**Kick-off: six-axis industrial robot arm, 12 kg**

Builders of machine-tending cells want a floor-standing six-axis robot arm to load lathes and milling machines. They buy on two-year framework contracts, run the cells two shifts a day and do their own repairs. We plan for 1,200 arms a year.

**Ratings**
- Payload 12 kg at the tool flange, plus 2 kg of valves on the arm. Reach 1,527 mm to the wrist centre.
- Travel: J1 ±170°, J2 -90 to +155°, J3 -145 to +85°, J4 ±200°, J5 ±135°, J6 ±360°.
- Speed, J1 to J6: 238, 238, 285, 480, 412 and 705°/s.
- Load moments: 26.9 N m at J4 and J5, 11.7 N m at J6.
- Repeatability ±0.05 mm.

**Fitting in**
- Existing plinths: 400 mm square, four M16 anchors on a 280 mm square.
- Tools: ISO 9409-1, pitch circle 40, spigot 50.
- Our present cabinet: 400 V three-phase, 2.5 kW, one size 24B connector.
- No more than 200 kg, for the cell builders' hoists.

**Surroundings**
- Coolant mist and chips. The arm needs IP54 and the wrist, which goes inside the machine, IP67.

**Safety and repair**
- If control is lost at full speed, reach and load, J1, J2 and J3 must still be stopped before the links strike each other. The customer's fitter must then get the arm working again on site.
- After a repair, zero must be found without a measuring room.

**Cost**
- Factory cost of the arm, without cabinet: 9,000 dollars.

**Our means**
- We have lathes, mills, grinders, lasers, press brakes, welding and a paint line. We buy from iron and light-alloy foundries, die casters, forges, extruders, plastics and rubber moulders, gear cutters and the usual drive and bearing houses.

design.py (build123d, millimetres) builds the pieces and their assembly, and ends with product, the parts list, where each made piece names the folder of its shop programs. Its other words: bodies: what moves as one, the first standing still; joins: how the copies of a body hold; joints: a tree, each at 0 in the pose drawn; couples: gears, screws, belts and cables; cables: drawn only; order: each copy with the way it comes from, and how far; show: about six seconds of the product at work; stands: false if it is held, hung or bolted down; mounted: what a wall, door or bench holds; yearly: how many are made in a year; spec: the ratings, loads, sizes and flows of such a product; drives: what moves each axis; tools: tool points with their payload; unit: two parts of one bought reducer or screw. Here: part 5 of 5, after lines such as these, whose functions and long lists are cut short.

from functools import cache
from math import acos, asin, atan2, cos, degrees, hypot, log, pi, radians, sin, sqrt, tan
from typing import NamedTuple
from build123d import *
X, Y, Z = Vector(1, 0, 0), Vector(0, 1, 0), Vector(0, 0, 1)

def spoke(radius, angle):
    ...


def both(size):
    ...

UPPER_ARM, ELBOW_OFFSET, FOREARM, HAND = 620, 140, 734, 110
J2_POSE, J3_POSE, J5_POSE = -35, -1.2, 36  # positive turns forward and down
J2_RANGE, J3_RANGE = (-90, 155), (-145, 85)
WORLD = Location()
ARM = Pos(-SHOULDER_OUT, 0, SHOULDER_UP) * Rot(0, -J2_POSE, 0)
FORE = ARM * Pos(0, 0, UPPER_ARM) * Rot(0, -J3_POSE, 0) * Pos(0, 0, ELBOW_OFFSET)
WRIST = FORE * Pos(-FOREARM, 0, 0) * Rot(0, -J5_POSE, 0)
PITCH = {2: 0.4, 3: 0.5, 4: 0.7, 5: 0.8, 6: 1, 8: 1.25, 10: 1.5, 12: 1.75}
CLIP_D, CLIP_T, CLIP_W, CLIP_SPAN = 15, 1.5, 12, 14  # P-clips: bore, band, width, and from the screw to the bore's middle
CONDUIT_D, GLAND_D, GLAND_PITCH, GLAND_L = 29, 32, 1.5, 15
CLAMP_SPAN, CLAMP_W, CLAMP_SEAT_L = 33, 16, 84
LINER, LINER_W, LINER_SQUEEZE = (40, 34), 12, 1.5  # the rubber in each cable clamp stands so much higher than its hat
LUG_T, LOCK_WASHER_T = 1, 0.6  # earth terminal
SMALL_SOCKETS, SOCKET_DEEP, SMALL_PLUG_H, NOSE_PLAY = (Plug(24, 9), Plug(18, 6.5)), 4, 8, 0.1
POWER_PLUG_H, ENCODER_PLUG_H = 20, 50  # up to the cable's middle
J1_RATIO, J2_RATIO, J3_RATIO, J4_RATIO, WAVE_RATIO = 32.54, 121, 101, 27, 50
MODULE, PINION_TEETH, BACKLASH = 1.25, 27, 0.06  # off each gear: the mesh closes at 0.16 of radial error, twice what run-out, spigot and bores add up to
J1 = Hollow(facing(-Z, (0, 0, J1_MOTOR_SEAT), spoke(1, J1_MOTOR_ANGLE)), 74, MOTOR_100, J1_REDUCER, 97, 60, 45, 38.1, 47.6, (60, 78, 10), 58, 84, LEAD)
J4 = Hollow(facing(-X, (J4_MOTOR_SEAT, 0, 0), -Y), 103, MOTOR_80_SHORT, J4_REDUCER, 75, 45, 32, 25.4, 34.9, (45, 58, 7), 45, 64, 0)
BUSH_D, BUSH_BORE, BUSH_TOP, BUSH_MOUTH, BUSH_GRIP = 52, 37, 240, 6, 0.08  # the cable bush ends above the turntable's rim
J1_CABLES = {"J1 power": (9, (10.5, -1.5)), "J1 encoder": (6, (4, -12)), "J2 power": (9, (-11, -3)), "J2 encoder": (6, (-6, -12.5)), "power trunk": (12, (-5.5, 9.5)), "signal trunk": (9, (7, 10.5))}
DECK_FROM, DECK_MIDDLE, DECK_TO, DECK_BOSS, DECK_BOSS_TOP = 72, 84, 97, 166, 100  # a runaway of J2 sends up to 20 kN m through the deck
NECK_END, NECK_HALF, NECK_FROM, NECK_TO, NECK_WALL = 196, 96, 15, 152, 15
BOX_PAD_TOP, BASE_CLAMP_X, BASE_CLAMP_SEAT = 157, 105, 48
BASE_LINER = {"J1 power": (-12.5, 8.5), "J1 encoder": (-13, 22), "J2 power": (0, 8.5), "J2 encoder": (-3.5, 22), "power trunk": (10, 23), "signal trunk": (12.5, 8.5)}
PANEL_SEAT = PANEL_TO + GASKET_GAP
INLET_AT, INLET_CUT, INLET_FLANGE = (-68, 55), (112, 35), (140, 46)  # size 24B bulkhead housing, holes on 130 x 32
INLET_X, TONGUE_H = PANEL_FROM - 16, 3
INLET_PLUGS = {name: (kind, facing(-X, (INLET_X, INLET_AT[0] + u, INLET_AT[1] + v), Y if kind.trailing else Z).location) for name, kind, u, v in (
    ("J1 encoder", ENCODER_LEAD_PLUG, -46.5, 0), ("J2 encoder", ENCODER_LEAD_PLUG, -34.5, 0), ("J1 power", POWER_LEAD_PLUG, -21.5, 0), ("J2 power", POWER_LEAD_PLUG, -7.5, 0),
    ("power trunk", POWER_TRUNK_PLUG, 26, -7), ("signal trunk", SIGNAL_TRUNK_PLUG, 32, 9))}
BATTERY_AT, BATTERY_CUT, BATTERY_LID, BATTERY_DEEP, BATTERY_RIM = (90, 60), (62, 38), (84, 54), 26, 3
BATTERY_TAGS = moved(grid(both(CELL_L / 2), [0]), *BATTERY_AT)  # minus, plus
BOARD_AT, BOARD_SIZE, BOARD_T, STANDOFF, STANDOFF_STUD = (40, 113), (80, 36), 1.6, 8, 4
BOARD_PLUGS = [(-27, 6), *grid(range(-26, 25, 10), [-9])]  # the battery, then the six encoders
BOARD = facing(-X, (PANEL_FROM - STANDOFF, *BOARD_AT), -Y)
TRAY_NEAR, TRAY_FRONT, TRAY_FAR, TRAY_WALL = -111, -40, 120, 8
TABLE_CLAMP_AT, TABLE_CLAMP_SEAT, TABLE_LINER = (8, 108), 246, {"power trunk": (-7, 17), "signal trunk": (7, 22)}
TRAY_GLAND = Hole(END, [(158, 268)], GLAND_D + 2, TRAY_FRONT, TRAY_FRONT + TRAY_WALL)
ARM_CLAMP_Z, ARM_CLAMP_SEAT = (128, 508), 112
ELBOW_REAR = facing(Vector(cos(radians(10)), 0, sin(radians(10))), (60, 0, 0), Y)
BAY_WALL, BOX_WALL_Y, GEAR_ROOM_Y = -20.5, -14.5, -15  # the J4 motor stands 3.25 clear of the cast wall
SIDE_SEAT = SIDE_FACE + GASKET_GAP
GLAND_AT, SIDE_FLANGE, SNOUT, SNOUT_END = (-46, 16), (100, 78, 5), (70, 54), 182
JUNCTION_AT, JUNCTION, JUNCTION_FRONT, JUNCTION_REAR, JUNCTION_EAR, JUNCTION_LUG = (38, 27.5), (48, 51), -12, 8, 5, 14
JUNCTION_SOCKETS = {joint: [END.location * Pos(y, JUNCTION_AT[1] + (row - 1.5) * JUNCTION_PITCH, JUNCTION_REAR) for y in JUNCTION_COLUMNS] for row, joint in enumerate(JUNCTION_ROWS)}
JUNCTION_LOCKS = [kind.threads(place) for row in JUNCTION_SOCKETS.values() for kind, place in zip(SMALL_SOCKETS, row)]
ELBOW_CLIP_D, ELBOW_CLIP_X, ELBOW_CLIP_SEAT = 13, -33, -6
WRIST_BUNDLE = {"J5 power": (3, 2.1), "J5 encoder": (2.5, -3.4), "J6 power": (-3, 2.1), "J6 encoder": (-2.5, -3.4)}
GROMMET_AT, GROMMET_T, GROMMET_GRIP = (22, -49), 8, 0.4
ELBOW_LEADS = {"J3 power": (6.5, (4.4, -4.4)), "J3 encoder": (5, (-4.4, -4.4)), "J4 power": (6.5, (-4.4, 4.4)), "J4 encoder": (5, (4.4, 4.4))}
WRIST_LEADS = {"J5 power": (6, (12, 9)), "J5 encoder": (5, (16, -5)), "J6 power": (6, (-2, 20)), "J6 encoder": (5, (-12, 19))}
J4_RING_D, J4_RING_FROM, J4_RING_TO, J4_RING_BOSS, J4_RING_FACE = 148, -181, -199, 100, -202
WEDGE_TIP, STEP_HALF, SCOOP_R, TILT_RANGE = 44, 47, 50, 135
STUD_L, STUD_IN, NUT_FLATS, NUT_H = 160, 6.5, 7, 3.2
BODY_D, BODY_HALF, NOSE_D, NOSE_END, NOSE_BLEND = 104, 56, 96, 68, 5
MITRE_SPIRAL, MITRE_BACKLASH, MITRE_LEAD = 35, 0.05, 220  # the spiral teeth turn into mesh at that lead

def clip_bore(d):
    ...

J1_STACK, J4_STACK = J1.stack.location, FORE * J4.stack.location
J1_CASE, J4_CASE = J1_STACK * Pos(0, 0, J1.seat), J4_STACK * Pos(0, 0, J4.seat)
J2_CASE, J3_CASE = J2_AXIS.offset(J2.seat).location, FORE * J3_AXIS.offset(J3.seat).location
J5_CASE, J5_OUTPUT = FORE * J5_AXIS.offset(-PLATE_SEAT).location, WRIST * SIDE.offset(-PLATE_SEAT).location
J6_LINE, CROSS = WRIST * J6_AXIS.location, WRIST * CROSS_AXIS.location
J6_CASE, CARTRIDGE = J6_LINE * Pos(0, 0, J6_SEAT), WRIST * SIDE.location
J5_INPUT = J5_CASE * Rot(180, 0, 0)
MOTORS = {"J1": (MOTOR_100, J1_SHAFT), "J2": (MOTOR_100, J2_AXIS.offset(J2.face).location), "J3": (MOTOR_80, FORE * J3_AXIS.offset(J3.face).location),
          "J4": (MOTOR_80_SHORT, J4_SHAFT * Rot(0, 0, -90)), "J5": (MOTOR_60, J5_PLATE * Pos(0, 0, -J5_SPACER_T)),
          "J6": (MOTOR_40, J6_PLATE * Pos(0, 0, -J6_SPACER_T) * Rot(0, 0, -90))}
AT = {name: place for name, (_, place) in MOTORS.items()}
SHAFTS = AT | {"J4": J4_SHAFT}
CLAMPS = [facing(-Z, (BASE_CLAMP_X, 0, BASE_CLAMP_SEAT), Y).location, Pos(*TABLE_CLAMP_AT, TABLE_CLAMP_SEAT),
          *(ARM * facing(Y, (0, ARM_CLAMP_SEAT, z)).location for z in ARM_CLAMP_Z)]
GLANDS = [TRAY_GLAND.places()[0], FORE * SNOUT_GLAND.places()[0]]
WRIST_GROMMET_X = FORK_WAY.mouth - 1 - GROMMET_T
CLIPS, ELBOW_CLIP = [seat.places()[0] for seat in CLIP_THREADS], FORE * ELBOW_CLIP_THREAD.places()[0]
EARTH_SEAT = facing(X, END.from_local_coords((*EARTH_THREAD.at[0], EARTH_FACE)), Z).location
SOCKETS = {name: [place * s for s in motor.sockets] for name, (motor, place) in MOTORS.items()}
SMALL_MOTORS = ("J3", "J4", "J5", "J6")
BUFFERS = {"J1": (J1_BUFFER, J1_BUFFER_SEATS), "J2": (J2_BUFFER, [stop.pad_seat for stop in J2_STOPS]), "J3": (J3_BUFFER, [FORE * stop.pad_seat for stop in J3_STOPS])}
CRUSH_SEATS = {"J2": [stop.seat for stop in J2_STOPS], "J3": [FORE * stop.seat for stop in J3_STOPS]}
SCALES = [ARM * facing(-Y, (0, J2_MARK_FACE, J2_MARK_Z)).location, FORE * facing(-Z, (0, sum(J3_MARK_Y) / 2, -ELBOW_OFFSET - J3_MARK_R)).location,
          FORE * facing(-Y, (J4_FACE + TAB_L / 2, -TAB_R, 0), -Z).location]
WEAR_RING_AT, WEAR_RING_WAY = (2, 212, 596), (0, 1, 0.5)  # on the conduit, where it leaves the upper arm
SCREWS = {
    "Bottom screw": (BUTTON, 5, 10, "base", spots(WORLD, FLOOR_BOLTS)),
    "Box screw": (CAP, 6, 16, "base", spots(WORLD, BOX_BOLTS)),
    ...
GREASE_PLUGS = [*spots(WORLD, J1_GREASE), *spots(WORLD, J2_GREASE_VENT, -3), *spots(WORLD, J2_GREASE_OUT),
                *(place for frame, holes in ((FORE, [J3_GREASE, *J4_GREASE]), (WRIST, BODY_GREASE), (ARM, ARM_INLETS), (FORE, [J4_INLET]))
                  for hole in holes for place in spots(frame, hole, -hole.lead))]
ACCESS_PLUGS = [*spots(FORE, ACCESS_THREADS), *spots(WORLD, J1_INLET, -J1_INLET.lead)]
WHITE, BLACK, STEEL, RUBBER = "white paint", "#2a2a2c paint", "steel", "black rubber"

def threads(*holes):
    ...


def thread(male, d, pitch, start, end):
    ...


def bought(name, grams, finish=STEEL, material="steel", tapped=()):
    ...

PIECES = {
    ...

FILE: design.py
    **{name: bought(f"keyed {kind}", grams, "black plastic", "PBT") for name, kind, grams in (
        ("Power trunk plug", "side-entry cable plug with pins, 24 poles, 500 V 10 A", 22), ("Signal trunk plug", "side-entry cable plug with pins, 24 poles and shield, 50 V 1 A", 9),
        ("Inlet power plug", "cable plug with pins, 6 poles, 500 V 20 A", 10), ("Inlet encoder plug", "cable plug with pins, 10 poles and shield, 50 V 1 A", 5))},
    "Harness junction": bought("distribution block with eight keyed sockets and moulded-on trunk cables, 500 V 10 A", 80, "grey plastic", "PBT", threads(*JUNCTION_LOCKS)),
    "Battery case": bought("panel battery holder for one C cell, with spring contacts and solder tags", 24, "black plastic", "ABS"),
    "Cell": bought("primary lithium cell ER26500, size C, 3.6 V 8.5 Ah", 53, "blue plastic", "lithium cell"),
    "Standoff": bought("hexagon standoff M3 x 8, male and female", 2, "brass", "brass", [thread(True, 3, PITCH[3], 0, -STANDOFF_STUD), thread(False, 3, PITCH[3], STANDOFF, STANDOFF - 6)]),
}


def named(*items):
    """Copies by name: "Pinion-2" is that copy, the name of a screw or of another piece counted here all of its copies, any other name the first."""
    counts = {name: len(row[4]) for name, row in SCREWS.items()} | {f"J{k} main bearing": 2 for k in range(1, 5)} | {"Standoff": 4, "Cover stud": 2, "Stud nut": 2, "Power lead plug": 4, "Encoder lead plug": 4}
    counts |= {"Inlet power plug": 2, "Inlet encoder plug": 2}
    return [copy for item in items for copy in ([item] if item.rpartition("-")[2].isdigit() else [f"{item}-{k + 1}" for k in range(counts.get(item, 1))])]


def some(name, *numbers):
    return [f"{name}-{k}" for k in numbers]


def motor_case(joint):
    return [f"{joint} motor {part}" for part in ("stator", "brake", "encoder")]


NEAR_SHIMS, FAR_SHIMS, REAR_SHIMS = (some("Cover shim", *range(*ends)) for ends in ((1, 5), (5, 11), (11, 16)))
CARRIED = {
    "base": ["Base", "J1 reducer carrier", "J1 output O-ring", "J1 cable tube"],
    "turntable": ["Turntable", "Tray cover", "J2 zero plate", "Cable clamp-2", "J1 reducer case", "J1 main bearing", "J1 O-ring", "J1 gear bearing outer", "J1 lip seal",
                  *motor_case("J1"), *motor_case("J2"), "J2 reducer case", "J2 main bearing", "J2 O-ring", *some("Power plug", 1, 2), *some("Encoder plug", 1, 2),
                  *some("Motor O-ring", 1, 2), *some("Grease plug", 1, 2, 3), *some("J2 buffer", 1, 2), *some("J2 crush block", 1, 2), *some("P-clip", 1, 2), "Conduit gland-1", "Gland nut", "Table liner"],
    "J1 input": ["J1 reducer input", "J1 centre gear", "J1 gear bearing inner"],
    "J1 rotor": ["J1 motor rotor", "Pinion-1", "Pinion washer-1", "Large key-1"],
    "J2 rotor": ["J2 motor rotor", "J2 reducer input", "Large key-2"],
    "upper arm": ["Upper arm", "Wear ring", "Zero scale-1", "J3 zero plate", *some("Cable clamp", 3, 4), *some("Conduit liner", 1, 2), "J2 reducer carrier", "J3 reducer carrier",
                  "J2 output O-ring", "J3 output O-ring", *some("Dowel", 2, 3), *some("Grease plug", 9, 10)],
    "elbow": ["Elbow housing", "Elbow rear cover", "Elbow side cover", "Harness junction", "Elbow grommet", "J3 reducer case", "J3 main bearing", "J3 O-ring", *motor_case("J3"), *motor_case("J4"),
              "J4 reducer case", "J4 main bearing", "J4 O-ring", "J4 gear bearing outer", "J4 lip seal", *some("Motor plug", 1, 2), *some("Signal plug", 1, 2), *some("Motor O-ring", 3, 4),
              *some("Grease plug", 4, 5, 6), *some("J3 buffer", 1, 2), *some("J3 crush block", 1, 2), *some("Zero scale", 2, 3), "Conduit gland-2", "Rear gasket", "Side gasket", *REAR_SHIMS,
              "Elbow clip", "Power lead plug", "Encoder lead plug"],
    "J3 rotor": ["J3 motor rotor", "J3 reducer input", "Large key-3"],
    "J4 input": ["J4 reducer input", "J4 centre gear", "J4 gear bearing inner"],
    "J4 rotor": ["J4 motor rotor", "Pinion-2", "Pinion washer-2", "Large key-4"],
    "forearm": ["Forearm tube", "J4 ring", "J4 reducer carrier", "J4 cable tube", "Wrist fork", "Near cover", "Far cover", "Near gasket", "Far gasket", "J5 motor plate", "J6 motor plate",
                *motor_case("J5"), *motor_case("J6"), *some("Motor plug", 3, 4), *some("Signal plug", 3, 4), "J5 belt", "J6 belt", "J5 reducer case", "J5 output bearing", "Cheek bearing outer", "Cheek seal", *some("Dowel", 4, 5, 6),
                "J5 motor spacer", "J6 motor spacer", "Cover stud", "Stud nut", *some("Access plug", 1, 2, 3, 4), "Grease plug-11", "J4 output O-ring", "J5 O-ring", "Wrist grommet", *NEAR_SHIMS, *FAR_SHIMS],
    "J5 rotor": ["J5 motor rotor", "J5 motor pulley", "Small pulley flange-1", "Middle key"],
    "J6 rotor": ["J6 motor rotor", "J6 motor pulley", "J6 pulley flange", "Small key-1"],
    "J5 input": ["J5 wave generator", "Large pulley", "Large pulley flange", "Small key-3"],
    "tilting body": ["Tilting body", "J5 flexspline", "Bearing seat", "Bearing cap", "Cheek bearing inner", *some("Shaft bearing outer", 1, 2), "Outer spacer", "Shim ring",
                     "J6 reducer case", "J6 output bearing", "J6 O-ring", "Seat O-ring", "Small dowel-1", *some("Grease plug", 7, 8)],
    "cross shaft": ["Cross shaft", "Small pulley", "Small pulley flange-2", *some("Small key", 2, 4), *some("Shaft bearing inner", 1, 2), "Inner spacer", "Mitre gear-1", "Gear washer-1", "Gear spacer-1"],
    "J6 input": ["J6 wave generator", "Left mitre gear", "Gear washer-2", "Gear spacer-2", "Small key-5"],
    "flange": ["Tool flange", "J6 flexspline", "Small dowel-2"],
}


def along(place, way=Z):
    """A direction of a place, in the robot's frame."""
    return [round(v, 5) for v in (place * Pos(way)).position - place.position]


def point(place, *at):
    return [round(v, 3) for v in (place * Pos(*at)).position]


def hinge(name, on, moves, place, way=Z, limits=None, pose=0):
    joint = {"name": name, "type": "hinge", "on": on, "moves": moves, "at": point(place, 0, 0, 0), "axis": along(place, way)}
    return joint | ({"range": [limit - pose for limit in limits]} if limits else {})


def put(place, way, travel, *items):
    """A step of the assembly: the items come in from a direction of a place."""
    return {"put": [item if item[0] == "@" else copy for item in items for copy in ([item] if item[0] == "@" else named(item))], "from": along(place, way), "travel": travel}


def first(*items):
    return {"put": named(*items)}


def drive_in(*names, beyond=2):
    return [put(SCREWS[name][4][0], Z, SCREWS[name][2] + beyond, name) for name in names]


def group(name, *steps):
    return {"group": name, "steps": list(steps)}


def whole_motor(joint):
    return first(*motor_case(joint), f"{joint} motor rotor")


def whole_cycloid(joint):
    return first(*(f"{joint} {part}" for part in ("reducer case", "main bearing", "reducer carrier", "reducer input")))


def hollow_drive(joint, stack, number, dowel):
    """The reducer with its centre gear, and the motor with its pinion, each built on the bench."""
    shaft = SHAFTS[joint]
    return [group(f"{joint} reducer", whole_cycloid(joint), put(stack, -Z, 70, f"{joint} O-ring"), put(stack, Z, 10, f"Dowel-{dowel}", f"{joint} output O-ring"), put(stack, -Z, 32, f"{joint} centre gear"),
                  *drive_in(f"{joint} gear screw"), put(stack, -Z, 12, f"{joint} gear bearing inner", f"{joint} gear bearing outer")),
            group(f"{joint} motor", whole_motor(joint), put(shaft, Z, 42, f"Motor O-ring-{dowel}"), put(shaft, X, 8, f"Large key-{dowel}"), put(shaft, Z, 40, f"Pinion-{number}"),
                  put(shaft, Z, 5, f"Pinion washer-{number}"), *drive_in(f"{joint} pinion screw"))]


def solid_drive(joint, number):
    shaft = SHAFTS[joint]
    return [group(f"{joint} reducer", whole_cycloid(joint), put(shaft, -Z, 60, f"{joint} O-ring"), put(shaft, Z, 10, f"Dowel-{number}", f"{joint} output O-ring")),
            group(f"{joint} motor", whole_motor(joint), put(shaft, Z, 42, f"Motor O-ring-{number}"), put(shaft, X, 8, f"Large key-{number}"))]


def mount(joint, part, way, travel):
    return [put(SHAFTS[joint], way, travel, f"@{joint} {part}"), *(drive_in(f"{joint} motor screw", beyond=MOTORS[joint][0].cap) if part == "motor" else drive_in(f"{joint} case screw"))]


def plugs(joint):
    number = SMALL_MOTORS.index(joint) + 1
    return [put(SOCKETS[joint][0], Z, 6, f"Motor plug-{number}", f"Signal plug-{number}"), *drive_in(f"{joint} plug screw")]


def wrist_motor(joint, key):
    """Built beside its window, where the slack of its leads lets it be plugged in."""
    shaft = SHAFTS[joint]
    return group(f"{joint} motor", whole_motor(joint), put(shaft, Z, 32, f"{joint} motor spacer"), put(shaft, Z, 24, f"{joint} motor plate"),
                 *drive_in(f"{joint} motor screw", beyond=MOTORS[joint][0].cap), put(shaft, X, 6, key), put(shaft, Z, 30, f"{joint} motor pulley"), *plugs(joint))


def singly(name, places, numbers, travel):
    return [put(places[k - 1], Z, travel, f"{name}-{k}") for k in numbers]


def buffers(joint, name):
    kind, seats = BUFFERS[joint]
    blocks = singly(f"{joint} crush block", CRUSH_SEATS[joint], (1, 2), 3) if joint in CRUSH_SEATS else []
    return blocks + [step for k, seat in enumerate(seats)
                     for step in (put(seat, Z, 3, f"{name}-{k + 1}"), put(seat, Z, kind.screw + kind.thick, *some(f"{joint} buffer screw", 2 * k + 1, 2 * k + 2)))]


# Pumping grease through each reducer from its inlet, setting the belts to 44 to 49 N and laying the cables are not among the steps
# The leads of J1 and J2 are let down the tube of J1 once its bush is in. The trunks go in with their junction, plugs first: through the elbow's side opening and side cover, the conduit,
# the tray's gland, the tube of J1 and the base's tunnel. All six are plugged into the inlet beside the box; only then are grommet, clamps and tray closed on them.
ORDER = [
    first("Base"), *singly("Access plug", ACCESS_PLUGS, [5], 12), put(WORLD, Z, 130, "J1 cable tube"),
    *hollow_drive("J1", J1_STACK, 1, 1), *solid_drive("J2", 2),
    group("turntable", first("Turntable"), put(WORLD, -Z, 80, "J1 lip seal"), *mount("J1", "reducer", Z, 80)),
    put(WORLD, Z, 125, "@turntable"), *drive_in("J1 output screw"),
    put(WORLD, X, 44, *some("Stop dowel", 1, 2)), group("stop", first("J1 stop"), *buffers("J1", "Buffer")), put(WORLD, X, 24, "@stop"), *drive_in("Stop screw"), put(WORLD, Z, 18, "Cable bush"),
    *singly("P-clip", CLIPS, (1, 2), 20), *drive_in("J1 clip screw", "J2 clip screw"),
    *singly("Grease plug", GREASE_PLUGS, (1, 2, 3), 12), *mount("J1", "motor", -Z, 100), *mount("J2", "reducer", Z, 70), *mount("J2", "motor", -Z, 50), *drive_in("J2 input screw"),
    *buffers("J2", "J2 buffer"), put(WORLD, Z, 10, "J2 zero plate"), *drive_in("J2 zero screw"),
    *singly("Power plug", [SOCKETS[j][0] for j in ("J1", "J2")], (1, 2), 13), *singly("Encoder plug", [SOCKETS[j][1] for j in ("J1", "J2")], (1, 2), 13),
    put(GLANDS[0], Z, 18, "Conduit gland-1"), put(GLANDS[0], -Z, 9, "Gland nut"),
    put(ARM, Y, 30, "Upper arm"), *drive_in("J2 output screw"), put(ARM, -Y, 8, "J3 zero plate"), *drive_in("J3 zero screw"), *singly("Zero scale", SCALES, [1], 3),
    *singly("Grease plug", GREASE_PLUGS, (9, 10), 12),
    *solid_drive("J3", 3), *hollow_drive("J4", J4_STACK, 2, 4),
    group("side cover", first("Elbow side cover"), put(GLANDS[1], Z, 18, "Conduit gland-2")),
    group("elbow", first("Elbow housing"), put(FORE, -X, 100, "J4 lip seal"), *mount("J4", "reducer", Z, 100), *mount("J3", "reducer", Z, 50), put(FORE, -Y, 20, "Elbow grommet"),
          *singly("Grease plug", GREASE_PLUGS, (4, 5, 6), 14), *buffers("J3", "J3 buffer"), *singly("Zero scale", SCALES, (2, 3), 3), *mount("J4", "motor", -Z, 60), *plugs("J4"),
          *mount("J3", "motor", -Z, 50), *drive_in("J3 input screw"), *plugs("J3")),
    put(ARM, -Y, 50, "@elbow"), *drive_in("J3 output screw"),
    group("J4 ring", first("J4 ring"), put(FORE, -X, 145, "J4 cable tube"), *singly("Grease plug", GREASE_PLUGS, [11], 12)), put(FORE, -X, 125, "@J4 ring"), *drive_in("J4 output screw"),
    put(FORE, -X, 10, "Dowel-6"), put(FORE, -X, 10, "Forearm tube"), *drive_in("Forearm screw"), put(FORE, -X, 10, "Dowel-5"),
    group("fork", first("Wrist fork"), put(FORE, Y, 20, "Cheek seal"), put(FORE, X, 12, "Wrist grommet")), put(FORE, -X, 12, "@fork"), *drive_in("Fork screw", beyond=170),
    put(FORE, -X, 30, *some("Access plug", 1, 2, 3, 4)), group("tilting body", first("Tilting body"), put(WRIST, -Y, 30, "Small dowel-1"), *singly("Grease plug", GREASE_PLUGS, (7, 8), 12)), put(FORE, -X, 110, "@tilting body"),
    group("J5 reducer", first("J5 reducer case", "J5 output bearing", "J5 flexspline", "J5 wave generator"), put(J5_CASE, Z, 32, "J5 O-ring"),
          put(J5_INPUT, X, 5, "Small key-3"), put(J5_INPUT, Z, 20, "Large pulley")),
    put(FORE, -Y, 45, "@J5 reducer"), *drive_in("J5 case screw", "J5 output screw"),
    group("cross shaft", first("Cross shaft"), put(CROSS, X, 5, "Small key-4"), put(CROSS, -Z, 24, "Mitre gear-1"), put(CROSS, -Z, 5, "Gear washer-1"), *drive_in("Cross gear screw"),
          put(CROSS, Z, 60, "Gear spacer-1")),
    group("cartridge", first("Bearing seat"), put(CROSS, -Z, 20, "Seat O-ring"), put(CROSS, Z, 40, "Shaft bearing inner-1", "Shaft bearing outer-1"), put(CROSS, Z, 30, "Outer spacer"), put(CROSS, -Z, 60, "@cross shaft"),
          put(CROSS, Z, 48, "Inner spacer"), put(CROSS, Z, 28, "Shaft bearing inner-2", "Shaft bearing outer-2"), put(CROSS, Z, 30, "Cheek bearing inner", "Cheek bearing outer"),
          put(CROSS, X, 5, "Small key-2"), put(CROSS, Z, 20, "Bearing cap"), put(CROSS, Z, 20, "Small pulley")),
    put(FORE, Y, 70, "@cartridge"), *drive_in("Cartridge screw"),
    group("J6 reducer", first("J6 reducer case", "J6 output bearing", "J6 flexspline", "J6 wave generator"), put(J6_LINE, -Z, 62, "Shim ring"), put(J6_LINE, -Z, 50, "J6 O-ring"),
          put(J6_LINE, -Z, 24, "Gear spacer-2"), put(J6_LINE, X, 5, "Small key-5"), put(J6_LINE, -Z, 24, "Left mitre gear"), put(J6_LINE, -Z, 5, "Gear washer-2"), *drive_in("J6 gear screw")),
    put(J6_LINE, Z, 62, "@J6 reducer") | {"lead": -MITRE_LEAD, "at": point(J6_LINE, 0, 0, 0)},
    *drive_in("J6 case screw"), group("tool flange", first("Tool flange"), put(J6_LINE, -Z, 12, "Small dowel-2")), put(J6_LINE, Z, 8, "@tool flange"), *drive_in("Flange screw"),
    wrist_motor("J5", "Middle key"), put(FORE, -Y, 140, "@J5 motor"), *drive_in("J5 plate screw"), put(FORE, -Y, 14, "J5 belt"), put(FORE, -Y, 5, "Small pulley flange-1", "Large pulley flange"),
    *drive_in("J5 drive screw", "J5 pulley screw"), put(FORE, -Y, 20, "Near gasket"), put(FORE, -Y, 5, *NEAR_SHIMS),
    group("near cover", first("Near cover"), put(FORE, Y, 10, "Cover stud")), put(FORE, -Y, STUD_L, "@near cover"),
    *drive_in("Near cover screw", beyond=140), put(FORE, Y, 10, "Stud nut"), wrist_motor("J6", "Small key-1"), put(FORE, Y, 130, "@J6 motor"), *drive_in("J6 plate screw"),
    put(FORE, Y, 14, "J6 belt"), put(FORE, Y, 5, "J6 pulley flange", "Small pulley flange-2"), *drive_in("J6 drive screw", "Cross pulley screw"),
    put(FORE, Y, 20, "Far gasket"), put(FORE, Y, 5, *FAR_SHIMS), put(FORE, Y, 20, "Far cover"), *drive_in("Far cover screw"),
    put(FORE, X, 105, "Elbow clip"), *drive_in("Elbow clip screw"), put(FORE, X, 80, "Harness junction"), *drive_in("Junction screw"),
    put(FORE, X, 60, "Power lead plug", "Encoder lead plug"), *drive_in("Lead plug screw"), put(FORE, Y, 5, "Side gasket"), put(FORE, Y, 10, "@side cover"), *drive_in("Side cover screw"),
    *(put(FORE * ELBOW_REAR.location, Z, travel, *items) for travel, items in ((5, ["Rear gasket"]), (5, REAR_SHIMS), (5, ["Elbow rear cover"]))), *drive_in("Rear cover screw"),
    put(ARM, Y, 50, *some("Conduit liner", 1, 2)), put(ARM, Y, 50, *some("Cable clamp", 3, 4)), *drive_in("Arm clamp screw"), put(ARM, Y, 20, "Wear ring"),
    *(put(WORLD, X, 20, item) for item in ("Lock washer-1", "Earth lug", "Lock washer-2")), *drive_in("Earth screw", beyond=16),
    put(WORLD, X, 5, "Neck gasket"), put(WORLD, X, 10, "Connector box"), *drive_in("Box screw"), put(WORLD, X, 5, "Panel gasket"),
    group("panel", first("Connector plate"), put(WORLD, X, 5, "Inlet gasket"), put(WORLD, X, 26, "Harness inlet"), *drive_in("Inlet screw"),
          put(WORLD, X, 5, "Battery gasket-1"), put(WORLD, X, 36, "Battery case"), *drive_in("Holder screw"), put(WORLD, X, 30, "Cell"), put(WORLD, X, 5, "Battery gasket-2"),
          put(WORLD, X, 5, "Battery cover"), *drive_in("Battery screw"), put(WORLD, -X, 6, "Standoff"), put(WORLD, -X, 5, "Battery board"), *drive_in("Board screw"),
          put(WORLD, -X, 6, "Power trunk plug", "Signal trunk plug", "Inlet power plug", "Inlet encoder plug"), *drive_in("Inlet plug screw", beyond=12)),
    put(WORLD, X, 34, "@panel"), *drive_in("Panel screw"), put(WORLD, -Z, 30, "Base grommet"), put(WORLD, -Z, 60, "Base liner"), put(WORLD, -Z, 60, "Cable clamp-1"), *drive_in("Base clamp screw"),
    put(WORLD, Z, 40, "Table liner"), put(WORLD, Z, 40, "Cable clamp-2"), *drive_in("Table clamp screw", beyond=60), put(WORLD, Z, 14, "Tray cover"), *drive_in("Tray screw"),
    put(WORLD, -Z, 10, "Bottom O-ring"), put(WORLD, -Z, 10, "Bottom plate"), *drive_in("Bottom screw"),
]

FRAMES = {"base": WORLD, "turntable": WORLD, "upper arm": ARM, "elbow": FORE, "forearm": FORE}
POWER, SIGNAL = "#1c1c1e rubber", "#2c2c2e rubber"
# The way of each of the six cables through the connector box and into the tunnel
BOX_WAYS = {
    "J1 encoder": [((NECK_END, -67, 31), (-1, 1, -0.2))],
    "J2 encoder": [((NECK_END, -55, 30.5), (-1, 1, -0.2))],
    "J1 power": [((NECK_END, -56, 41), (-1, 0.9, -0.1))],
    "J2 power": [((NECK_END, -40, 41), (-1, 0.9, -0.1))],
    "power trunk": [((210, 29, 34), (-1, 0, -0.15)), ((160, 21, 30), (-1, -0.25, -0.1))],
    "signal trunk": [((224, 17, 48), (-1, 0.1, -0.4)), ((NECK_END, 17, 41.5), (-1, 0, -0.1))],
}
TWIST_LOOP = 365  # the height at which the cables of J1 bow over, behind the guard
COIL_FROM, COIL_R, COIL_TURNS, COIL_STATIONS = J4_RING_FACE - 6, 21, 3, 24  # the slack of the wrist's leads, in the forearm


def via(body, *stations):
    """Places on a link, each (x, y, z) and the way in which the cable runs there."""
    return [[body, point(FRAMES[body], *at), along(FRAMES[body], Vector(way).normalized())] for at, way in stations]


def cable(d, finish, *stretches):
    return {"d": d, "finish": finish, "through": [station for stretch in stretches for station in stretch]}


def in_liner(number, place, way):
    """The two ends of a cable's way through a clamp."""
    return [(point(CLAMPS[number], place[0], way * end, place[1]), along(CLAMPS[number], way * Y)) for end in both(CLAMP_W / 2)]


def hairpin(a, b, way):
    """A half circle from a to b, which sets out that way."""
    return (a, way), ((a + b) / 2 + way * (b - a).length / 2, b - a), (b, -way)


def bow(start, end, z, way=1):
    """Between two upright runs, over (1) or under (-1) the level z."""
    return hairpin(Vector(*start, z), Vector(*end, z), way * Z)


def coil(start, end):
    """Loose turns along the forearm, from a place in the tube of J4 to one in the wrist's grommet."""
    first, last = (degrees(atan2(z, y)) for y, z in (start, end))
    turn = 360 * COIL_TURNS + (last - first + 180) % 360 - 180

    def place(share):
        eased = share ** 2 * (3 - 2 * share)
        plain = hypot(*start) + (hypot(*end) - hypot(*start)) * eased
        radius = plain + (COIL_R - plain) * (1 - cos(pi * share) ** 4)
        return Vector(COIL_FROM + (WRIST_GROMMET_X + GROMMET_T - COIL_FROM) * share, *spoke(radius, first + turn * eased))
    return [(place(k / COIL_STATIONS), place(k / COIL_STATIONS + 0.001) - place(k / COIL_STATIONS - 0.001)) for k in range(COIL_STATIONS + 1)]


def up_j1(name):
    """From its plug on the inlet, under the deck, through the base's clamp and grommet, and up the tube of J1."""
    tube, (kind, plug) = J1_CABLES[name][1], INLET_PLUGS[name]
    outlet = (point(plug, kind.length / 2, 0, kind.height / 2), Y) if kind.trailing else (point(plug, 0, 0, kind.height), -X)
    return (via("base", outlet, *BOX_WAYS[name], *in_liner(0, BASE_LINER[name], -1),
                ((tube[0] + 42, BASE_LINER[name][0], BASE_CLAMP_SEAT - BASE_LINER[name][1]), -X), ((*tube, DECK_FROM + 4), Z), ((*tube, DECK_MIDDLE + GROMMET_T), Z))
            + via("turntable", ((*tube, BUSH_TOP), Z)))


def into_plug(joint, which, height):
    plug = SOCKETS[joint][which]
    return [["turntable", point(plug, -20, 0, height), along(plug, X)]]


def on_board(socket, pole=0):
    u, v = BOARD_PLUGS[socket]
    return [["base", point(BOARD.location, u + 1 - pole, v, BOARD_T + 5), along(WORLD, X)]]


def conduit(v=0):
    """The way from the tray, through the upper arm's tunnel, to the elbow; v shifts it within the conduit."""
    def shifted(body, *stations):
        return via(body, *((Vector(at) + Y.cross(Vector(way)).normalized() * v, way) for at, way in stations))
    gland, arm = TRAY_GLAND.at[0], ARM_CLAMP_SEAT + LINER[1] / 2
    return (shifted("turntable", ((TRAY_FRONT - 4, *gland), -X), ((TRAY_FRONT - 26, *gland), -X), ((-151, 150, 332), (-0.7, 0, 1)), ((-191, 146, 462), (0.5, -0.2, 1)))
            + shifted("upper arm", ((0, arm, ARM_CLAMP_Z[0] - CLAMP_W / 2), Z), ((0, arm, ARM_CLAMP_Z[1] + CLAMP_W / 2), Z), (WEAR_RING_AT, WEAR_RING_WAY))
            + shifted("elbow", ((-20, 275, -62), (-0.3, 0.15, 1))) + via("elbow", *(((GLAND_AT[0] + v, SNOUT_END + out, GLAND_AT[1]), -Y) for out in (26, 4))))


def in_clip(number, off, way):
    """The two ends of a lead's way through a P-clip, beside its fellow."""
    x, z = clip_bore(CLIP_D)
    return [(point(CLIPS[number], x + off, way * end, z), along(CLIPS[number], way * Y)) for end in both(CLIP_W / 2)]


def table_lead(name, finish, plug, *stations):
    return cable(J1_CABLES[name][0], finish, up_j1(name), via("turntable", *stations), plug)

def trunk(name, finish, v, up, down):
    """It rises at up and falls at down, on its way to the turntable's clamp."""
    d, level = J1_CABLES[name][0], TABLE_CLAMP_SEAT + TABLE_LINER[name][1]
    loop = via("turntable", *bow(up, down, TWIST_LOOP), ((*down, level + TABLE_CLAMP_AT[1] - CLAMP_W / 2 - down[1]), -Z), *in_liner(1, TABLE_LINER[name], 1))
    x, z = GLAND_AT[0] + v, GLAND_AT[1]
    return cable(d, finish, up_j1(name), loop, conduit(v=v), via("elbow", ((x, SIDE_SEAT, z), -Y), ((JUNCTION_FRONT, SIDE_SEAT + x - JUNCTION_FRONT, z), X)))


def lead_plug(name):
    """Where a lead leaves its plug on the junction."""
    joint, kind = name.split()
    return (JUNCTION_SOCKETS[joint][kind == "encoder"] * Pos(0, 0, SMALL_PLUG_H)).position


def elbow_lead(name, finish, loop, *stations):
    """From the junction in a loop behind it, and out through the grommet."""
    d, grommet = ELBOW_LEADS[name]
    x, z = GROMMET_AT[0] + grommet[0], GROMMET_AT[1] + grommet[1]
    return cable(d, finish, via("elbow", (lead_plug(name), X), loop, ((x, BOX_WALL_Y, z), -Y), ((x, BOX_WALL_Y - GROMMET_T, z), -Y), *stations))


def wrist_lead(name, finish, *stations):
    """From the junction in a service loop to the clip, through the tube of J4, and in a coil to the wrist's grommet."""
    (d, grommet), (y, z), plug = WRIST_LEADS[name], WRIST_BUNDLE[name], lead_plug(name)
    held = (ELBOW_CLIP_SEAT + clip_bore(ELBOW_CLIP_D)[1] + y, z)
    return cable(d, finish, via("elbow", *hairpin(plug, Vector(plug.X, *held), X), *(((ELBOW_CLIP_X + end, *held), -X) for end in both(-CLIP_W / 2))),
                 via("forearm", *coil((1.5 * y, 1.5 * z), grommet), ((WRIST_GROMMET_X, *grommet), -X), *stations))


# The cabinet (3 x 380 to 440 V, 2.5 kW) holds the fuses, six drives on one DC bus, and the two-channel stop circuit, which cuts the drives and drops the brakes.
# Its rails come in at the base's inlet:
#   motor phases, 400 V: drives 1 and 2 (6.3 A, 19 A peak) by the J1 and J2 power leads, 4 x 1.5 mm2; drives 3 (9 A peak), 4 (4 A), 5 and 6 (2 A) by the power trunk, 16 x 0.75 mm2
#   brakes, 24 V, 3.6 A in all: brake outputs 1 to 6, each by a pair of 0.25 mm2 in its motor's power lead or in the power trunk
#   encoders, 5 V, 1 A in all: encoder inputs 1 and 2 by their own leads, 3 to 6 by the signal trunk, each a shielded pair for data and one for supply
#   encoder memory, 3.6 V, 0.4 mA: from the cell through the battery board's fuse and diode, by a third pair in each encoder lead, which joins it in the inlet's adapter
#   earth: from the inlet to its screw on the base, and on to each motor in its power lead
# The junction in the elbow parts the two trunks, of 24 cores each, into a power lead and an encoder lead for each of J3 to J6. Junction, trunks and their plugs are one tested part.
# The cables through J1 are torsion cable for 360 degrees a metre, and each runs free for 480 or more between the base's grommet and its clamp or clip on the turntable.
# The conduit is one length from gland to gland; it bends to twice its diameter, and the trunks in it to three times theirs
# The leads of J5 and J6 are the same torsion cable, and each runs free for 615 or more between the elbow's clip and the wrist's grommet: J4 twists it by 325 degrees a metre at most.
# Each has a service loop behind the clip, and one in the fork, so that its motor is plugged in outside it.
CABLES = [
    table_lead("J1 power", POWER, into_plug("J1", 0, POWER_PLUG_H), *bow((10.5, -1.5), (34, -51), TWIST_LOOP - 10), ((34, -51, 270), -Z), *in_clip(0, 3, -1),
               ((147, 22, 268), (0.15, 0.75, 0.7))),
    table_lead("J1 encoder", SIGNAL, into_plug("J1", 1, ENCODER_PLUG_H), *bow((1, -14), (24, -62), TWIST_LOOP - 15), ((24, -62, 270), -Z), *in_clip(0, -4.5, -1),
               ((160, 10, 240), (0.2, 1, 0)), ((155, 64, 290), Z)),
    table_lead("J2 power", POWER, into_plug("J2", 0, POWER_PLUG_H), *bow((-14, -6), (-60, -24), TWIST_LOOP - 75), *bow((-60, -24), (-7, -54), 258, -1), *in_clip(1, 3, 1),
               ((-22, -58, 402), (-0.5, -0.3, 0.8)), ((-60, -90, 424), (-0.6, -1, 0))),
    table_lead("J2 encoder", SIGNAL, into_plug("J2", 1, ENCODER_PLUG_H), *bow((-7, -14), (-42, -26), TWIST_LOOP - 75), *bow((-42, -26), (2, -46), 260, -1), *in_clip(1, -4.5, 1),
               ((-8, -62, 404), (-0.3, -0.4, 0.9)), ((-46, -110, 446), (-0.5, -1, 0.2))),
    trunk("power trunk", POWER, -4.5, (-10, -3), (-3, 64)), trunk("signal trunk", SIGNAL, 6.5, (5, 8), (11, 70)),
    cable(CONDUIT_D, "black plastic", conduit()),
    elbow_lead("J3 power", POWER, ((44, 24, -11), (0, 0.2, -1)), ((17, -115, -62), (0, -1, -0.2)), ((14.4, -141, -92), -Z)),
    elbow_lead("J3 encoder", SIGNAL, ((53, 26, -10), (-0.6, -1, -1)), ((9, -72, -57), (-0.3, -1, -0.1)), ((-6, -148, -66), (0, -1, -0.3)), ((-6.4, -171, -99), -Z)),
    elbow_lead("J4 power", POWER, ((36, 17, -17), (-0.3, -0.4, -0.9)), ((2, -66, -53), (-1, -0.8, -0.3)), ((-31, -78.2, -48), (-1, -0.1, 0.8))),
    elbow_lead("J4 encoder", SIGNAL, ((52, 24, 2), (0.1, -0.6, -0.7)), ((39, -56, -48), (1, -0.7, -0.1)), ((68, -57.4, -41), (1, 0.2, 0.8))),
    wrist_lead("J5 power", POWER, ((-527, -21, -13), (-0.3, -0.4, -1)), ((-530, -1, -40), (0.1, 1, 0.1)), ((-527.8, 23.5, 5.3), Z)),
    wrist_lead("J5 encoder", SIGNAL, ((-520, -2, -24), (-0.3, -0.1, -1)), ((-526, 22, -45), (-0.1, 1, 0.1)), ((-531.8, 49.5, -10.3), Z)),
    wrist_lead("J6 power", POWER, ((-526, 15, 27), (-1, 1, 0.4)), ((-566, 47, 42), (-1, 0.4, 0.2)), ((-611, 28, 42), (-0.4, -1, -0.1)), ((-606.8, -13.8, 28), (0.2, -1, -1))),
    wrist_lead("J6 encoder", SIGNAL, ((-530, 2, 28), (-1, 0.6, 0.4)), ((-563, 17, 40), (-1, 0.2, 0.3)), ((-602, -6, 44), (-0.7, -1, -0.1)), ((-617.2, -38.8, 26), (-0.2, -1, -1))),
    cable(4, "yellow rubber", via("base", ((INLET_X + 7, -104, INLET_AT[1] + 15), Z), ((252, -82, 94), (-1, 1, 0)), ((238, -10, 84), (0, 1, -0.3)), ((NECK_END + 6, 37, 42), (-1, -0.1, -0.35)),
                                   (point(EARTH_SEAT, 0, 17, LOCK_WASHER_T + 3), Y))),
    *(cable(1.6, finish, via("base", ((PANEL_SEAT - BATTERY_DEEP - 4, *tag), -X), ((232, 80 + 10 * pole, 96), Z)) + on_board(0, pole))
      for pole, tag, finish in zip(both(1), BATTERY_TAGS, (RUBBER, "red rubber"))),
    cable(5, "grey rubber", via("base", ((244, 4, 94), (-0.2, -1, -0.4)), ((251, -24, 92), (0.6, -1, 0.1)), ((INLET_X + 7, -50, INLET_AT[1] + 15), -Z))),
    *(cable(2.2, "grey rubber", via("base", ((244, 4, 94), (0.2, 1, 0.4))) + on_board(k)) for k in range(1, 7)),
]

product = {
    "name": "Six-axis industrial robot arm, 12 kg, 1527 mm",
    "yearly": 1200,
    "pieces": PIECES,
    "bodies": {body: named(*items, *(name for name, row in SCREWS.items() if row[3] == body)) for body, items in CARRIED.items()},
    # The tubes, the bush, the grommets and the small dowels have their interference in the sizes. Lip seals (0.2 over), bearings (on k5 seats) and the other dowels (m6) are drawn at their nominal sizes
    "joins": [[*named(a, b), "press"] for a, b in [
        ("J1 cable tube", "Base"), ("J4 cable tube", "J4 ring"), ("J1 lip seal", "Turntable"), ("J4 lip seal", "Elbow housing"), ("Cheek seal", "Wrist fork"), ("Cable bush", "J1 cable tube"),
        ("Base grommet", "J1 cable tube"), ("Elbow grommet", "Elbow housing"), ("Wrist grommet", "Wrist fork"),
        ("J1 gear bearing inner", "J1 reducer input"), ("J4 gear bearing inner", "J4 reducer input"), ("Cheek bearing inner", "Bearing seat"),
        *((f"Dowel-{k}", f"J{k} reducer carrier") for k in (1, 2, 3, 4)), ("Dowel-5", "Forearm tube"), ("Dowel-6", "J4 ring"),
        ("Stop dowel-1", "Base"), ("Stop dowel-2", "Base"), ("Small dowel-1", "Tilting body"), ("Small dowel-2", "Tool flange")]]
    + [[*named(f"Conduit liner-{k}", f"Cable clamp-{k + 2}"), "glue"] for k in (1, 2)]
    + [[*named(f"Zero scale-{k + 1}", casting), "glue"] for k, casting in enumerate(("Upper arm", "Elbow housing", "Elbow housing"))],
    # The controller keeps the ranges. Buffers stand about a degree past both ends of J1, and 0.3 past the forward and 2 past the rear ends of J2 and J3; J4 to J6 have none.
    "joints": [
        hinge("J1", "base", "turntable", J1_CASE, -Z, both(170)),
        hinge("J2", "turntable", "upper arm", J2_CASE, -Z, J2_RANGE, J2_POSE),
        hinge("J3", "upper arm", "elbow", J3_CASE, -Z, J3_RANGE, J3_POSE),
        hinge("J4", "elbow", "forearm", J4_CASE, Z, both(200)),
        hinge("J5", "forearm", "tilting body", WRIST, -Y, both(TILT_RANGE), J5_POSE),
        hinge("J6", "tilting body", "flange", J6_CASE, Z, both(360)),
        hinge("J1 input", "turntable", "J1 input", J1_STACK, -Z), hinge("J1 rotor", "turntable", "J1 rotor", AT["J1"], -Z),
        hinge("J2 rotor", "turntable", "J2 rotor", AT["J2"], -Z), hinge("J3 rotor", "elbow", "J3 rotor", AT["J3"], -Z),
        hinge("J4 input", "elbow", "J4 input", J4_STACK), hinge("J4 rotor", "elbow", "J4 rotor", AT["J4"]),
        hinge("J5 input", "forearm", "J5 input", J5_INPUT), hinge("J5 rotor", "forearm", "J5 rotor", AT["J5"]),
        hinge("J6 input", "tilting body", "J6 input", J6_CASE), hinge("cross shaft", "tilting body", "cross shaft", CROSS * Pos(0, 0, BODY_HALF)),
        hinge("J6 rotor", "forearm", "J6 rotor", AT["J6"]),
    ],
    # Tilting J5 also rolls the mitre gears on each other, which turns J6 by a fiftieth as much, and the controller makes up for it; the couples leave that out
    "couples": [
        {"follows": "J1 input", "drive": "J1", "ratio": -J1_RATIO, "between": named("J1 reducer input", "J1 reducer carrier"), "unit": True},
        {"follows": "J1 rotor", "drive": "J1 input", "ratio": -J1.teeth / PINION_TEETH, "between": named("Pinion-1", "J1 centre gear")},
        {"follows": "J2 rotor", "drive": "J2", "ratio": J2_RATIO, "between": named("J2 reducer input", "J2 reducer carrier"), "unit": True},
        {"follows": "J3 rotor", "drive": "J3", "ratio": -J3_RATIO, "between": named("J3 reducer input", "J3 reducer carrier"), "unit": True},
        {"follows": "J4 input", "drive": "J4", "ratio": J4_RATIO, "between": named("J4 reducer input", "J4 reducer carrier"), "unit": True},
        {"follows": "J4 rotor", "drive": "J4 input", "ratio": -J4.teeth / PINION_TEETH, "between": named("Pinion-2", "J4 centre gear")},
        {"follows": "J5 input", "drive": "J5", "ratio": -WAVE_RATIO, "between": named("J5 wave generator", "J5 flexspline"), "unit": True},
        {"follows": "J5 rotor", "drive": "J5 input", "between": named("J5 motor pulley", "Large pulley"), "belt": "J5 belt-1"},
        {"follows": "J6 input", "drive": "J6", "ratio": -WAVE_RATIO, "between": named("J6 wave generator", "J6 flexspline"), "unit": True},
        {"follows": "cross shaft", "drive": "J6 input", "ratio": -1, "between": named("Mitre gear", "Left mitre gear")},
        {"follows": "J6 rotor", "drive": "cross shaft", "between": named("J6 motor pulley", "Small pulley"), "belt": "J6 belt-1"},
    ],
    # Rated torque: the motor's, times the ratio, less 20 to 35% for the gearing, and the reducer's rating at most. Peak torque: what the reducer allows in speeding up, and three times rated at most.
    # J2 holds 580 N m at full stretch, which its motor (620) and its brake keep up. Its reducer, the largest that the shoulder ring takes, is rated on the mean of a cycle.
    "drives": [{"joint": joint, "by": named(f"{joint} motor stator", f"{joint} motor rotor"), "rated": rated, "peak": peak, "speed": speed, "brake": True} | ({"with": "J5"} if joint == "J6" else {})
               for joint, rated, peak, speed in [("J1", 490, 1225, 238), ("J2", 412, 1030, 238), ("J3", 245, 612, 285), ("J4", 70, 210, 480), ("J5", 36, 73, 412), ("J6", 16, 34, 705)]],
    "tools": [{"on": "Tool flange-1", "at": point(J6_LINE, 0, 0, HAND), "payload_kg": 12}],
    "cables": CABLES,
    "order": ORDER,
    "show": [{"move": {"J1": -50, "J2": 70, "J3": 25, "J5": -5}, "seconds": 1.3},
             {"move": {"J2": 85, "J3": 25, "J5": -20, "J6": 90}, "seconds": 0.7},
             {"move": {"J1": 10, "J2": 35, "J3": -5, "J4": 120, "J5": -100, "J6": -180}, "seconds": 1.3},
             {"move": {"J1": 125, "J2": 80, "J3": 20, "J4": 0, "J5": -10, "J6": 200}, "seconds": 1.5},
             {"move": {"J1": 0, "J2": 0, "J3": 0, "J4": 0, "J5": 0, "J6": 0}, "seconds": 1.5}],
    "stands": False,
    "mounted": ["Base-1"],
    "spec": {"grams": 180000, "volts": 400, "watts": 2500, "ip": 54, "mates": [["Tool flange-1", "PCD 40"], ["Base-1", "holes 280"]],
             "loads": [{"joint": "J4", "newton_metres": 26.9}, {"joint": "J5", "newton_metres": 26.9}, {"joint": "J6", "newton_metres": 11.7},
                       {"on": "Tool flange-1", "newtons": 118, "way": [0, 0, -1]}]},
}
